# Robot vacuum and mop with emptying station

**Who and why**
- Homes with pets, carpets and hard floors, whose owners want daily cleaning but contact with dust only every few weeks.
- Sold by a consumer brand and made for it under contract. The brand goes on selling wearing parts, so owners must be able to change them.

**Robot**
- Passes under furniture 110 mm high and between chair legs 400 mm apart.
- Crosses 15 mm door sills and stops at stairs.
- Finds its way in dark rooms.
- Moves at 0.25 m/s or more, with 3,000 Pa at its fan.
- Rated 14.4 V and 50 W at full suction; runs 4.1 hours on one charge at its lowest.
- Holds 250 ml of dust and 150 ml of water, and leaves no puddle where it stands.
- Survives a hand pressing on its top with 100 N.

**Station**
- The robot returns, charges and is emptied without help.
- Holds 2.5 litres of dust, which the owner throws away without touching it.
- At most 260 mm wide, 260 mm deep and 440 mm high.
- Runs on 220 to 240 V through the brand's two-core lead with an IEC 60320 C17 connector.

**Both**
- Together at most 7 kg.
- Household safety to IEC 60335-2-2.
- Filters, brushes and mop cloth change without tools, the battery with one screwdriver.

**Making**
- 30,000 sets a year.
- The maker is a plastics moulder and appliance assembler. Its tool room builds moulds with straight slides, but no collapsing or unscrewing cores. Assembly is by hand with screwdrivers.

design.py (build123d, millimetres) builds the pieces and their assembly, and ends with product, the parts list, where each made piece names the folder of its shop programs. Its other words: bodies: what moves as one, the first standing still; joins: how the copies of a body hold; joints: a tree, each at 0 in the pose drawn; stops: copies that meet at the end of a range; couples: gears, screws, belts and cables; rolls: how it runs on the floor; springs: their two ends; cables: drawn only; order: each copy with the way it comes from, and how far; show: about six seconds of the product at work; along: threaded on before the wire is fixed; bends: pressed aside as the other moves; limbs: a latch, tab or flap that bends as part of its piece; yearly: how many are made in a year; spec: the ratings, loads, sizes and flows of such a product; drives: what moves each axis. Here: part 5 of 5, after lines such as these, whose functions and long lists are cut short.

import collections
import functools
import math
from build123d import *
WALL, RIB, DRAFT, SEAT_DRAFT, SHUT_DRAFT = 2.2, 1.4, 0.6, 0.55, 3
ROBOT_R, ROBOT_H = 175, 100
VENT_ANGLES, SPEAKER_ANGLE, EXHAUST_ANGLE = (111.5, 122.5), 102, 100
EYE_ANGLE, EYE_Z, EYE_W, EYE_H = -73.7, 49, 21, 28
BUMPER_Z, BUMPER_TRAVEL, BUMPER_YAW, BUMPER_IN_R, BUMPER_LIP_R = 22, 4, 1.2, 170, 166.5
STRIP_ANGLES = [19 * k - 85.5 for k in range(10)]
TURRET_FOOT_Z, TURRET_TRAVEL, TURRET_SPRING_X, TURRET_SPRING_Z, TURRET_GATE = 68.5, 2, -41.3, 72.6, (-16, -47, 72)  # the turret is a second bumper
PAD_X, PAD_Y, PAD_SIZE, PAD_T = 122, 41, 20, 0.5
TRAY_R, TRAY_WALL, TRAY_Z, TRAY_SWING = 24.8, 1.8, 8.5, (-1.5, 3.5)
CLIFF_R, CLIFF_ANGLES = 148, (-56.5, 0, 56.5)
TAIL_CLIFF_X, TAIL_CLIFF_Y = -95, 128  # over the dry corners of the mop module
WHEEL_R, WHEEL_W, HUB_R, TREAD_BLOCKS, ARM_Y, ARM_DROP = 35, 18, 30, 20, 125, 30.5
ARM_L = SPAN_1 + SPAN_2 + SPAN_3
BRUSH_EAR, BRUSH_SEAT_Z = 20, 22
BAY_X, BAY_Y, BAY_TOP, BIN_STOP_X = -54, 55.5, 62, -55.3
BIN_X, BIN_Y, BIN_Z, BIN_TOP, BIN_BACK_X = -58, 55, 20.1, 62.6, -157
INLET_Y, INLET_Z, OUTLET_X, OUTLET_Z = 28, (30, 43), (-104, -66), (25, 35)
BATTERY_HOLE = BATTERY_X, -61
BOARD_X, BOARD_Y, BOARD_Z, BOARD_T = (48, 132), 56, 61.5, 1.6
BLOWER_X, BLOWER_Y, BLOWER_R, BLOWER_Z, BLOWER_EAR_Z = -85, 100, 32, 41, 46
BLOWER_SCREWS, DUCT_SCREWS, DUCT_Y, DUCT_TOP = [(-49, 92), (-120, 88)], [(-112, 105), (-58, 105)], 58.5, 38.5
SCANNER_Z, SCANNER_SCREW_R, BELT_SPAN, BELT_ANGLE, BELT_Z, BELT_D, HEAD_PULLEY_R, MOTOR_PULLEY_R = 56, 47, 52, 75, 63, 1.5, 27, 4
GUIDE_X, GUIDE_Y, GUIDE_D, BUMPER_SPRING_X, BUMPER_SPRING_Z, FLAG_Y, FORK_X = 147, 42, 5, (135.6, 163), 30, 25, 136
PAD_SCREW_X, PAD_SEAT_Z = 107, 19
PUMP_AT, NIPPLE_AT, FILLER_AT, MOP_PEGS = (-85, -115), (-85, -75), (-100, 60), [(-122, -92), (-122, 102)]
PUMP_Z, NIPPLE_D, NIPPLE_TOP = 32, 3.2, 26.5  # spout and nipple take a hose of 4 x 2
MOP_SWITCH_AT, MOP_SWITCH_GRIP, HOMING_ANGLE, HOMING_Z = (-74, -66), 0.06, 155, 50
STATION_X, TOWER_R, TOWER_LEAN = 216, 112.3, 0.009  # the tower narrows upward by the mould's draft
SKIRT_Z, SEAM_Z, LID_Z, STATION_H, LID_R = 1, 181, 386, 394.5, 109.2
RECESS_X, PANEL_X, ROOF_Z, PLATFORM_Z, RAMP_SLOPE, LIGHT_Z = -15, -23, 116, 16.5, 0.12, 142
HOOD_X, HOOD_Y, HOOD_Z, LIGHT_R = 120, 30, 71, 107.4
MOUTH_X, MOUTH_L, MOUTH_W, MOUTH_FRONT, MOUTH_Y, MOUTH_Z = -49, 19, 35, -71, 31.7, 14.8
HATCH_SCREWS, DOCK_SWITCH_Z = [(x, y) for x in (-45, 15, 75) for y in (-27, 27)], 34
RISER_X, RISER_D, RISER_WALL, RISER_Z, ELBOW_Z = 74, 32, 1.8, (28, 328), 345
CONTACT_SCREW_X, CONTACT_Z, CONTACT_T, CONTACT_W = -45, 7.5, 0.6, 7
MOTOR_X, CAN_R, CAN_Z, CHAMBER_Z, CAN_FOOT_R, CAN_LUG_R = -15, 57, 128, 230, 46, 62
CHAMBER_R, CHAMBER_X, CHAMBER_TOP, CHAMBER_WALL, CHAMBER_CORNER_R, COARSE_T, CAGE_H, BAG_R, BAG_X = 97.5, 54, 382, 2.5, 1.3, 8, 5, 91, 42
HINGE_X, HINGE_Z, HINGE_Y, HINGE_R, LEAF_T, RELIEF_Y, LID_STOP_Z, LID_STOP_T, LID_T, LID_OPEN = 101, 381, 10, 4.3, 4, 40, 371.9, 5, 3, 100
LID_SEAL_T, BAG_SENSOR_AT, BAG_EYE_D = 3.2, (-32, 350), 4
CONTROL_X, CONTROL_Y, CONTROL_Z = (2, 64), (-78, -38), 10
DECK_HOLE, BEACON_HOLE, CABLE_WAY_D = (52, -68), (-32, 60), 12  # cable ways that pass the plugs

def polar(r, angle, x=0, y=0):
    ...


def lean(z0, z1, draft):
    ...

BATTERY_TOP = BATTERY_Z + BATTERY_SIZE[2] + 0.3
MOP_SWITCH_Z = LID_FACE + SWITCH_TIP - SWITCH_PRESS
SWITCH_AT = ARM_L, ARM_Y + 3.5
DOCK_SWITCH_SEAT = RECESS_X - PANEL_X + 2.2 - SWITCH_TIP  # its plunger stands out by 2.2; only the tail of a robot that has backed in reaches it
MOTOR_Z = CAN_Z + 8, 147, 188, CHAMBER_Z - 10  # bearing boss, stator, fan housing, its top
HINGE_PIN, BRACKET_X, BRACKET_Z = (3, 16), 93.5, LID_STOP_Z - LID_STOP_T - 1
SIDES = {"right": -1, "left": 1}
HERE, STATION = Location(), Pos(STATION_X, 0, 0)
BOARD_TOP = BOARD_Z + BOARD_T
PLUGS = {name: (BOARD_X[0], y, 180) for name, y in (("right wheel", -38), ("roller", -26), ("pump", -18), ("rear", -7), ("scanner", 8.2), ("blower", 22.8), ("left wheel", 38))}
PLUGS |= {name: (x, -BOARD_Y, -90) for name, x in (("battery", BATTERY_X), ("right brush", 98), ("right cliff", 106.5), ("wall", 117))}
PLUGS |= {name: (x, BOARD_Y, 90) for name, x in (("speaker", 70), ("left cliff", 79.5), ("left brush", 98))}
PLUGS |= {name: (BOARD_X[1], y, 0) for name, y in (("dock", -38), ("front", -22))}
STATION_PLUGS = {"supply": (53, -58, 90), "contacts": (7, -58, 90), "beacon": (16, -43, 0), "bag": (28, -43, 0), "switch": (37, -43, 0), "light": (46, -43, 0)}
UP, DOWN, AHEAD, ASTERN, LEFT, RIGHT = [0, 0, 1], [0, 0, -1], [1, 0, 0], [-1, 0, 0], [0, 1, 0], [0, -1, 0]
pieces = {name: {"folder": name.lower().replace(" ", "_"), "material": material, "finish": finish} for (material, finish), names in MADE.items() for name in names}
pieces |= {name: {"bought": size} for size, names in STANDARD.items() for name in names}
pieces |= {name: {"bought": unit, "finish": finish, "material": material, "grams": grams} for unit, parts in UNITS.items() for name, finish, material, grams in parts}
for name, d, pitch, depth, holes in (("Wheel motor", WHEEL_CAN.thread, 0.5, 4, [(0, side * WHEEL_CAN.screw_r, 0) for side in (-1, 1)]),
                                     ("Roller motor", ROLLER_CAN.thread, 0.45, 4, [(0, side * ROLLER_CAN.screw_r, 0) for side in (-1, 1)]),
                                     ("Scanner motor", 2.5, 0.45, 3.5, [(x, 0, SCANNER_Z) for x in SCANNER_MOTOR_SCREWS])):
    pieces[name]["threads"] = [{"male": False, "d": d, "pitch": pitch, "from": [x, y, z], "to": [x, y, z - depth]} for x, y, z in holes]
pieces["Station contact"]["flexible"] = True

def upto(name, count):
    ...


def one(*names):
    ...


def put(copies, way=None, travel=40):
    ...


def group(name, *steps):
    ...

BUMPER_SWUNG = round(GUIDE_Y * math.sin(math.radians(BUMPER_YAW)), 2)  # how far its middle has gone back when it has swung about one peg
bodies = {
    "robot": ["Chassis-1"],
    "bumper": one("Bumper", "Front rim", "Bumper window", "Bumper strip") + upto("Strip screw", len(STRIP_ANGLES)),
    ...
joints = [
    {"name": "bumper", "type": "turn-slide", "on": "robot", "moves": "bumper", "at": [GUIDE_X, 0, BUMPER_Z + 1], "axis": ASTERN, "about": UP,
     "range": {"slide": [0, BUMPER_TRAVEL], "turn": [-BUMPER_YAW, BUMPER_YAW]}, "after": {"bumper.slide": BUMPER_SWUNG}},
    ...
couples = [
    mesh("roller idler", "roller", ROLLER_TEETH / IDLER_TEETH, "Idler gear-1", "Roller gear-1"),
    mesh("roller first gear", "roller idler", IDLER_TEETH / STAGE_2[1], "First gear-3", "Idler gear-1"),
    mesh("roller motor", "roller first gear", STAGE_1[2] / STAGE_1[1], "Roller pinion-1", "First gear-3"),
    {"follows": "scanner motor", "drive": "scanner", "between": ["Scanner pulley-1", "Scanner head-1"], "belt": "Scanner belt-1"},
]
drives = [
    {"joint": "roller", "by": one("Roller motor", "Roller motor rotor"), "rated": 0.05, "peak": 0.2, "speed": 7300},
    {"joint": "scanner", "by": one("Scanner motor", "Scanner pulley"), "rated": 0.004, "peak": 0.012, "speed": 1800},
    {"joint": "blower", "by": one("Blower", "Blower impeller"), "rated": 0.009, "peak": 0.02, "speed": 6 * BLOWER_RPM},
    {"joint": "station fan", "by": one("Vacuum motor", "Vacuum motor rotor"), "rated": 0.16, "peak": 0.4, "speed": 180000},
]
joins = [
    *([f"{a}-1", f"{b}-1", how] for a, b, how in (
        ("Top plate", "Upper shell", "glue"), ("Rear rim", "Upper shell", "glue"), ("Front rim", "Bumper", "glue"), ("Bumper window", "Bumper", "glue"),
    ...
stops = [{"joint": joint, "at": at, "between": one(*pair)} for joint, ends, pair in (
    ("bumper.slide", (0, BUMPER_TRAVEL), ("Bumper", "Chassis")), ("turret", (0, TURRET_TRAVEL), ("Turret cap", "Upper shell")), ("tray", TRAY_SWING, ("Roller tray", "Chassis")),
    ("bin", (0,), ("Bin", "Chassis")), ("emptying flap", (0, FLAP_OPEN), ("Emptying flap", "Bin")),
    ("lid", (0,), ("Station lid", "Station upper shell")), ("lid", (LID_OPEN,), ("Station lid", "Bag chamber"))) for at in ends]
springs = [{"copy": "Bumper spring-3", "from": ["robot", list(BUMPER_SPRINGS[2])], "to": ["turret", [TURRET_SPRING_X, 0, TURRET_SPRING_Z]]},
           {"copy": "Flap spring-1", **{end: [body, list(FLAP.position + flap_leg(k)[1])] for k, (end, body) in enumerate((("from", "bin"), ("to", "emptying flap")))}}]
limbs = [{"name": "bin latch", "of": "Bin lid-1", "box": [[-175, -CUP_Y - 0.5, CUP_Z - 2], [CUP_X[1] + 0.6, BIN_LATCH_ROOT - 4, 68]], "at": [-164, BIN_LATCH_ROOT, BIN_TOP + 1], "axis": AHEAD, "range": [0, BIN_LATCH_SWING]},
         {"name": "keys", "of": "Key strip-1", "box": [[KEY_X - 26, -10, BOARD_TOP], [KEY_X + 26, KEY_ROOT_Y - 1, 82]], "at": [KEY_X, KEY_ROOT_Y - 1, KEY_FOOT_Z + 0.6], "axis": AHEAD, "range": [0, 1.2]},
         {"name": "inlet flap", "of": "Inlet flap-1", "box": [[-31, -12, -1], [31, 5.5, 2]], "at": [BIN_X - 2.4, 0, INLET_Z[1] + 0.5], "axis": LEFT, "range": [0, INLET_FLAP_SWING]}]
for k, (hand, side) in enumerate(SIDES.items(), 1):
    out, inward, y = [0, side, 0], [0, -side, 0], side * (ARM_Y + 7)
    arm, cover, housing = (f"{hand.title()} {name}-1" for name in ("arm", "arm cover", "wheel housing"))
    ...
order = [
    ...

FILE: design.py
    group("roller cover", put("Roller cover-1"), put(upto("Guard wire", 2), DOWN, 15), put("Roller lip-1", UP, 25)),
    group("filter", put("HEPA filter-1"), put("Filter gasket-1", LEFT, 10)), group("bin lid", put("Bin lid-1"), put("Bin gasket-1", DOWN, 20)),
    group("bin", put("Bin-1"), put("Emptying flap-1", DOWN, 10), put("Flap spring-1", DOWN, 10), put("Flap pin-1", LEFT, 75), put("Port seal-1", DOWN, 10),
          {"put": ["Inlet flap-1"], "path": [[-3, 0, 0], [0, 0, 45]]}, put("Filter grid-1", UP, 50), put("@filter", UP, 50), put("Filter foam-1", UP, 50),
          {"put": ["@bin lid"], "turn": {"at": [-171, 0, BIN_TOP], "axis": RIGHT, "angle": 12}, "path": [[2, 0, 0], [0, 0, 25]]}),
    group("mop", put("Mop tank-1"), put(one("Right mop latch", "Left mop latch"), UP, 20), put("Mop lid-1", UP, 20), put(one("Filler plug", "Air grommet"), UP, 15),
          *(put([f"Hook tape-{k}", f"Loop tape-{k}"], DOWN, 10) for k in (1, 2, 3)), put("Mop cloth-1", DOWN, 10)),
    group("door", put("Battery door-1"), put("Battery pad-1", UP, 10)),
    group("panel", put("Dock panel-1"), put(one("Beacon", "Dock switch"), AHEAD, 15), put("Beacon window-1", ASTERN, 10)),
    group("chamber", put("Bag chamber-1"), put("Elbow-1", AHEAD, 60), put("Riser-1", DOWN, 110), put("Bag sensor-1", AHEAD, 60), put("Lid seal-1", UP, 10),
          *({"put": [copy], "path": [[-15, 0, 0], [0, 0, 90]]} for copy in one("Bag holder", "Collar gasket"))),
    group("duct cover", put("Duct cover-1"), put("Duct gasket-1", UP, 10)),
    group("base", put("Station base-1"), put(upto("Foot", 4), DOWN, 10), put("@duct cover", DOWN, 10), put(upto("Duct cover screw", len(HATCH_SCREWS)), DOWN, 15), put(upto("Station contact", 2), UP, 65),
          put(upto("Contact screw", 2), UP, 65), put(one("Station board", "Power supply", "Mains inlet"), UP, 65), put(upto("Base screw", 8), UP, 65)),
    # The base goes on last: the leads hang out of the open tower, and are plugged in beside it.
    group("station", put("Station lower shell-1"), {"put": ["Status light-1"], "path": [[10, 0, 0], [0, 0, 60]]}, put("@panel", ASTERN, 110),
          put("Motor can-1", UP, 70), put(upto("Can screw", 3), UP, 110), put("Motor foot-1", UP, 110),
          put(one("Vacuum motor", "Vacuum motor rotor"), UP, 100), put("Motor seal-1", UP, 30), put("Station upper shell-1", UP, 60), put("@chamber", UP, 365),
          put(upto("Chamber screw", 4), UP, 170), put("Coarse filter-1", UP, 170), put("Filter cage-1", UP, 170), {"put": ["Dust bag-1"], "path": [[round(lean(0, 160, DRAFT), 2), 0, 160]]},
          put("Station lid-1", UP, 25), *({"put": [f"Hinge pin-{k}"], "path": [[0, -side * (HINGE_PIN[1] + 0.4), 0], [20, 0, 0]]} for k, side in enumerate(SIDES.values(), 1)),
          put("@base", DOWN, 65), put(upto("Post screw", 4), DOWN, 70)),
    put("Chassis-1"), put("Battery socket-1", DOWN, 55), put(upto("Charging pad", 2) + upto("Cliff sensor", 5) + upto("Bumper sensor", 2), UP, 60), put(upto("Pad screw", 2) + upto("Sensor screw", 2), UP, 60),
    put("@caster", DOWN, 40), {"put": ["Caster clip-1"], "path": [[-8, 0, 0], [0, 0, 35]]},
    *(put([f"Side brush motor-{k}", f"Side brush shaft-{k}"], UP, 65) for k in (1, 2)), put(upto("Brush motor screw", 4), UP, 55),
    {"put": ["Roller tray-1"], "path": [[0, 0, 5.8], [3.7, 0, 0], [0, 0, 60]]}, put(upto("Tray clamp", 2), UP, 50), put(upto("Clamp screw", 4), UP, 55),
    put("@roller drive", UP, 60), put(upto("Roller drive screw", 2), UP, 55), put("@right module", UP, 70), put("@left module", UP, 70),
    put(one("Right wheel housing", "Left wheel housing"), UP, 45), put(upto("Housing screw", 6), UP, 50), put(upto("Lift switch", 2), UP, 30), put(upto("Wheel spring", 2), UP, 20),
    put("@duct", UP, 60), put(upto("Duct screw", 2), UP, 55), put(one("Blower", "Blower impeller"), UP, 40), put(upto("Blower screw", 2), UP, 40),
    put(one("Pump", "Speaker", "Bin sensor", "Mop switch") + upto("Homing sensor", 2), UP, 60), put(upto("Pump screw", 2), UP, 55), put("Inlet boot-1", ASTERN, 130),
    put("@bumper", UP, 55), put(one("Front sensor", "Wall sensor"), UP, 40), put(upto("Bumper spring", 2), UP, 50), put("Main board-1", UP, 20), put(upto("Board screw", 5), UP, 25),
    put("@top", UP, 60), put(upto("Shell screw", 6), DOWN, 70), put("Front rim-1", UP, 40), put("Bumper strip-1", DOWN, 35), put(upto("Strip screw", len(STRIP_ANGLES)), DOWN, 30),
    put("Battery-1", DOWN, 55), put("@door", DOWN, 20), put(upto("Door screw", 3), DOWN, 25),
    {"put": ["@roller"], "path": [[0, 5.5, 0], [0, 0, -50]]}, put("@roller cover", DOWN, 30), put("@right side brush", DOWN, 15), put("@left side brush", DOWN, 15),
    put("@bin", ASTERN, 125), put("@mop", DOWN, 30), put("@station", AHEAD, 90),
]


def cable(d, *corners, on="robot", ends_on=None, place=HERE, colours=("black",), stuff="rubber"):
    """Straight runs between corners, with a bend of a little over three diameters at each. Several colours give leads side by side."""
    points = [(place * Pos(*corner)).position for corner in corners]
    runs = [(b - a).normalized() for a, b in zip(points, points[1:])]
    way = [(points[0], runs[0])]
    for corner, u, v in zip(points[1:], runs, runs[1:]):
        leg = 3.2 * d * math.tan(math.radians(u.get_angle(v)) / 2)
        way += [(corner - u * leg, u), (corner + v * leg, v)]
    way.append((points[-1], runs[-1]))
    aside = runs[0].cross(runs[1]).normalized() * d
    leads = []
    for k, colour in enumerate(colours):
        through = [[on, [round(c, 2) for c in point + aside * (k - (len(colours) - 1) / 2)], [round(c, 3) for c in run]] for point, run in way]
        through[-1][0] = ends_on or on
        leads.append({"d": d, "finish": f"{colour} {stuff}", "through": through})
    return leads


def lead(plug, d, out, *corners, deep=4, **more):
    """A cable that leaves a socket of the main board and runs straight on, so far beyond the edge."""
    x, y, angle = PLUGS[plug]
    return cable(d, *((*polar(r, angle, x, y), BOARD_TOP + 3) for r in (-deep, out)), *corners, **more)


def station_lead(plug, d, height, *corners, **more):
    x, y, _ = STATION_PLUGS[plug]
    return cable(d, (x, y, CONTROL_Z + BOARD_T + 3), (x, y, height), *corners, on="station", place=STATION, **more)


TWIN = "red", "black"
# Rails of the robot. PACK: 12 to 16.8 V, 6.3 A fuse on the main board. VBAT: behind the main switch, 4.5 A at most. +5V: buck converter, 2 A, off under 11.3 V. +3V3: linear regulator, 0.7 A.
#   Charging pads: 24 V, socket "dock", to a charger that needs no controller and gives the pack 16.8 V, 1.3 A, also when it is flat.
#   Main switch: closed by the power key or the dock, held by the controller. It opens in the box, when the robot has been stuck for long, and when the controller hangs.
#   Wheel motors: a DRV8870 bridge each, limited to 1.5 A; their encoders and lift switches go to timer and switch inputs; sockets "wheel".
#   Roller motor and side brush motors (VBAT): a low-side MOSFET, a flyback diode, a shunt that the controller reads and a resettable fuse each; sockets "roller", "brush".
#   Pump and scanner motor (+5V): a low-side MOSFET and a flyback diode each; sockets "pump", "scanner".
#   Blower: VBAT to its own driver, with speed command and tacho, socket "blower". Scanner: switched +5V and serial line; its motor and the turret's light gate share its lead.
#   Cliff, bumper, obstacle, docking, wall and bin sensors and the mop's switch: +3V3, inputs of the controller; sockets "cliff", "front", "wall", "rear". Speaker: amplifier, socket "speaker".
#   Either key stops the drives; the controller also stops them when a wheel drops or a brush jams. With the mop on, it charges but does not back in to be emptied.
# Rails of the station. 230 V, 4 A from the inlet to the enclosed supply, whose fuse and relay feed the vacuum motor. 24 V, 1.25 A from the supply to the
#   station board, which switches it to the contacts and makes 5 V, 0.1 A for its controller, the beacon, the bag sensor and the light.
#   The motor runs when the tail of a robot that has backed in presses the dock switch, socket "switch", and a bag is in.
# A black cable that runs alone holds all the cores of its unit, as does each mains cable
harness = [
    lead("battery", 2.2, -BOARD_Y - BATTERY_HOLE[1], (*BATTERY_HOLE, BATTERY_TOP + 4), deep=10, colours=("red", "yellow", "black")),
    lead("roller", 1.5, 5, (43, -26, 48), (29.1, -32, 40.7), (29.1, -42.3, 40.7), colours=["red"], ends_on="tray"),
    lead("roller", 1.5, 8, (40, -24, 46), (10.3, -32, 33.9), (10.3, -42.3, 33.9), ends_on="tray"),
    lead("pump", 1.2, 5, (43, -18, 53), (-10, -35, 53), (-45, -72, 53), (PUMP_AT[0], PUMP_AT[1] - 8, 53), (PUMP_AT[0], PUMP_AT[1] - 8, PUMP_Z + 4.5), colours=TWIN),
    lead("rear", 1.2, 5, (43, -9, 54.5), (-40, -22, 54.5), (-44, -42, 54.5), (-44, -42, 64), (BAY_X + 4, -42, 64)),  # bin sensor
    lead("rear", 1.2, 7, (41, -11, 53), (-20, -24, 53), (-48, -66, 54.5), (MOP_SWITCH_AT[0] - 2, MOP_SWITCH_AT[1], 54.5), (MOP_SWITCH_AT[0] - 2, MOP_SWITCH_AT[1], MOP_SWITCH_Z + 5), colours=TWIN),
    *(lead("rear", 1.2, 9, (39, -9, 54.5), (0, -10, 54.5), (-44, side * 61, 54.5), (-138, side * 61, 56), (*polar(162, side * HOMING_ANGLE), 56)) for side in (-1, 1)),
    lead("scanner", 2.4, 5, (43, 17, 32), (8, 17, 32), (8, -17, 32), (45, -14, 34), (45, 0, 51), (32, 0, 51)),  # with a loop, so that it is plugged in under the raised top
    cable(1.2, (22, 3, 51), (13.5, 3, 51), (*polar(BELT_SPAN - 12.2, BELT_ANGLE), 51), colours=TWIN),  # scanner motor
    cable(1.2, (22, -3, 51), (8, -3, 51), (TURRET_GATE[0] + 5, TURRET_GATE[1], 52), (TURRET_GATE[0] + 5, TURRET_GATE[1], TURRET_GATE[2] - 9)),
    lead("blower", 2.4, 6, (42, 24, 44), (20, 76, 50), (-35, 82, 68), (BLOWER_X + 14, 90, 68)),
    lead("speaker", 1.2, 34, (-43, 96, 63), (-43, 150, 62.5), (*polar(165.5, SPEAKER_ANGLE), 61), (*polar(165.5, SPEAKER_ANGLE), 52.4), colours=TWIN),
    lead("wall", 1.2, 19, (82, -131, 66), (62, -143, 66), (*polar(158, EYE_ANGLE), 66), (*polar(158.8, EYE_ANGLE), 60.5)),
    lead("left cliff", 1.2, 34, (-43, 96, 63), (-52, 128, 62.5), (-52, 128, 33), (TAIL_CLIFF_X + 5, TAIL_CLIFF_Y, 33), (TAIL_CLIFF_X + 5, TAIL_CLIFF_Y, 26.5)),  # at the tail, under the blower
    lead("right cliff", 1.2, 34, (-43, -96, 63), (TAIL_CLIFF_X - 4, -TAIL_CLIFF_Y, 56), (TAIL_CLIFF_X - 4, -TAIL_CLIFF_Y, 26.5)),  # at the tail, behind the pump
    lead("front", 1.5, 8, (146, -10, 52), (157, -10, 52)),
    lead("front", 1.2, 16, (CLIFF_R, 0, 42), (CLIFF_R, 0, 26.5)),
    lead("front", 1.2, 9, (141, -FLAG_Y, 45), (141, -FLAG_Y, 29)),
    lead("front", 1.2, 6, (139, -8, 48), (141, FLAG_Y, 45), (141, FLAG_Y, 29)),
    lead("dock", 1.5, 7, (139, -38, 42), (PAD_SCREW_X, -PAD_Y - 6, 34), (PAD_SCREW_X, -PAD_Y - 6, PAD_SEAT_Z + PAD_T)),
    lead("dock", 1.5, 4, (136, -36, 46), (PAD_SCREW_X, -10, 46), (PAD_SCREW_X, PAD_Y + 6, 44), (PAD_SCREW_X, PAD_Y + 6, PAD_SEAT_Z + PAD_T), colours=["red"]),
    cable(4, (PUMP_AT[0], PUMP_AT[1] + 21, PUMP_Z + 7.5), (*NIPPLE_AT, PUMP_Z + 7.5), (*NIPPLE_AT, NIPPLE_TOP), colours=["clear"], stuff="silicone"),  # the pump's air hose
    cable(3, (100, 6, 24.5), (100, 6, 40), (80, 42, 28), (58, 42, 28), on="station", place=STATION),  # mains
    cable(3, (45, 60, 35), (45, 60, 50), (0, 62, 50), (0, 62, 85), (52, 45, 85), (16.5, 14, 100), (16.5, 14, MOTOR_Z[1] + 3.7), on="station", place=STATION),  # vacuum motor
    station_lead("supply", 2.4, 52, (30, 45, 52), (30, 45, 35)),
    station_lead("contacts", 1.5, 30, (-6, -PAD_Y, 30), (-6, -PAD_Y, CONTACT_Z + CONTACT_T + 0.6), (CONTACT_SCREW_X + 4, -PAD_Y, CONTACT_Z + CONTACT_T + 0.6)),
    station_lead("contacts", 1.5, 36, (-6, PAD_Y, 36), (-6, PAD_Y, CONTACT_Z + CONTACT_T + 0.6), (CONTACT_SCREW_X + 4, PAD_Y, CONTACT_Z + CONTACT_T + 0.6)),

    # The leads from the tower have some 120 of slack.
    station_lead("beacon", 1.2, 45, (16, 28, 45), (4, 28, 78), (-3, *BEACON_HOLE), (-18.5, *BEACON_HOLE), (-18.5, -22, BEACON_HOLE[1])),
    station_lead("switch", 1.2, 66, (37, 30, 66), (10, 22, 92), (6, 2, DOCK_SWITCH_Z), (RECESS_X + 5 - DOCK_SWITCH_SEAT, 2, DOCK_SWITCH_Z), colours=TWIN),
    station_lead("light", 1.2, 58, (46, 15, 58), (46, 15, 76), (*DECK_HOLE, 90), (*DECK_HOLE, 136), (-15, -85, LIGHT_Z), (-85, -40, LIGHT_Z), (-95, 0, LIGHT_Z), (4 - LIGHT_R, 0, LIGHT_Z), colours=TWIN),
    station_lead("bag", 1.2, 72, (27, 5, 72), (27, 5, 92), (50, -65, 102), (50, -65, 185), (66, -45, CHAMBER_Z - 10), (66, *BAG_SENSOR_AT), (CHAMBER_X + 3.7, *BAG_SENSOR_AT)),
]
for hand, side in SIDES.items():
    motor_z, cliff = WHEEL_R + side * 9.5, polar(CLIFF_R, side * CLIFF_ANGLES[2])
    harness += [
        lead(f"{hand} wheel", 2.4, 6, (42, side * 35, motor_z), (49.8, side * 55, motor_z), (49.8, side * 72, motor_z), (ARM_L, side * 81, motor_z), (ARM_L, side * 87, motor_z), ends_on=f"{hand} arm"),
        lead(f"{hand} wheel", 1.2, 4, (44, side * 52, 67), (50, side * 66, 67), (SWITCH_AT[0] + 3, side * (SWITCH_AT[1] - 0.3), 64.5), colours=TWIN),
        lead(f"{hand} brush", 1.2, 28, (98, side * 84, BRUSH_SEAT_Z + 25), colours=TWIN),
        lead(f"{hand} cliff", 1.2, 16, (*cliff, 56), (*cliff, 26.5))]
cables = [one_lead for leads in harness for one_lead in leads]

product = {
    "name": "Robot vacuum cleaner and mop with emptying station",
    "yearly": 30000,
    "pieces": pieces, "bodies": bodies, "joins": joins, "joints": joints, "stops": stops, "couples": couples, "springs": springs, "drives": drives, "cables": cables, "order": order,
    "limbs": limbs, "bends": [one("Inlet boot", "Bin")],
    "rolls": {"along": AHEAD, "wheels": [["right wheel", "Tyre-1"], ["left wheel", "Tyre-2"], ["caster wheel", "Caster wheel-1"]]},
    "show": [{"move": {"roll": -420, "dock": 420, "scanner": 900}, "seconds": 1.6},
             {"move": {"roll": -130, "dock": 130, "scanner": 2160, "right brush": 720, "left brush": 720, "roller": 2160, "blower": 3600}, "seconds": 2.2, "steady": True},
             {"move": {"bumper.slide": BUMPER_TRAVEL, "turret": TURRET_TRAVEL, "tray": TRAY_SWING[1], "scanner": 2340}, "seconds": 0.3},
             {"move": {"bumper.slide": BUMPER_SWUNG, "bumper.turn": BUMPER_YAW, "turret": 0, "tray": 0, "scanner": 2520}, "seconds": 0.3},
             {"move": {"bumper.slide": 0, "bumper.turn": 0, "scanner": 2700}, "seconds": 0.2},
             {"move": {"roll": 0, "dock": 0, "scanner": 3240}, "seconds": 1},
             {"move": {"station fan": 3600}, "seconds": 0.4}, {"move": {"lid": LID_OPEN}, "seconds": 0.9}],
    "spec": {"grams": 6000, "size": [None, 2 * ROBOT_R, STATION_H], "volts": 14.4, "watts": 50, "run_hours": 4.1,
             "flows": [{"of": "air", "in": [BLOWER_X, DUCT_Y + 3, sum(OUTLET_Z) / 2], "out": [*polar(50, EXHAUST_ANGLE - 12, BLOWER_X, BLOWER_Y), BLOWER_Z + 10], "bore": 8},
                       {"of": "air", "in": [STATION_X + MOUTH_X, 0, MOUTH_Z - 3], "out": [STATION_X + CHAMBER_X, 0, ELBOW_Z], "bore": 8}]},
}
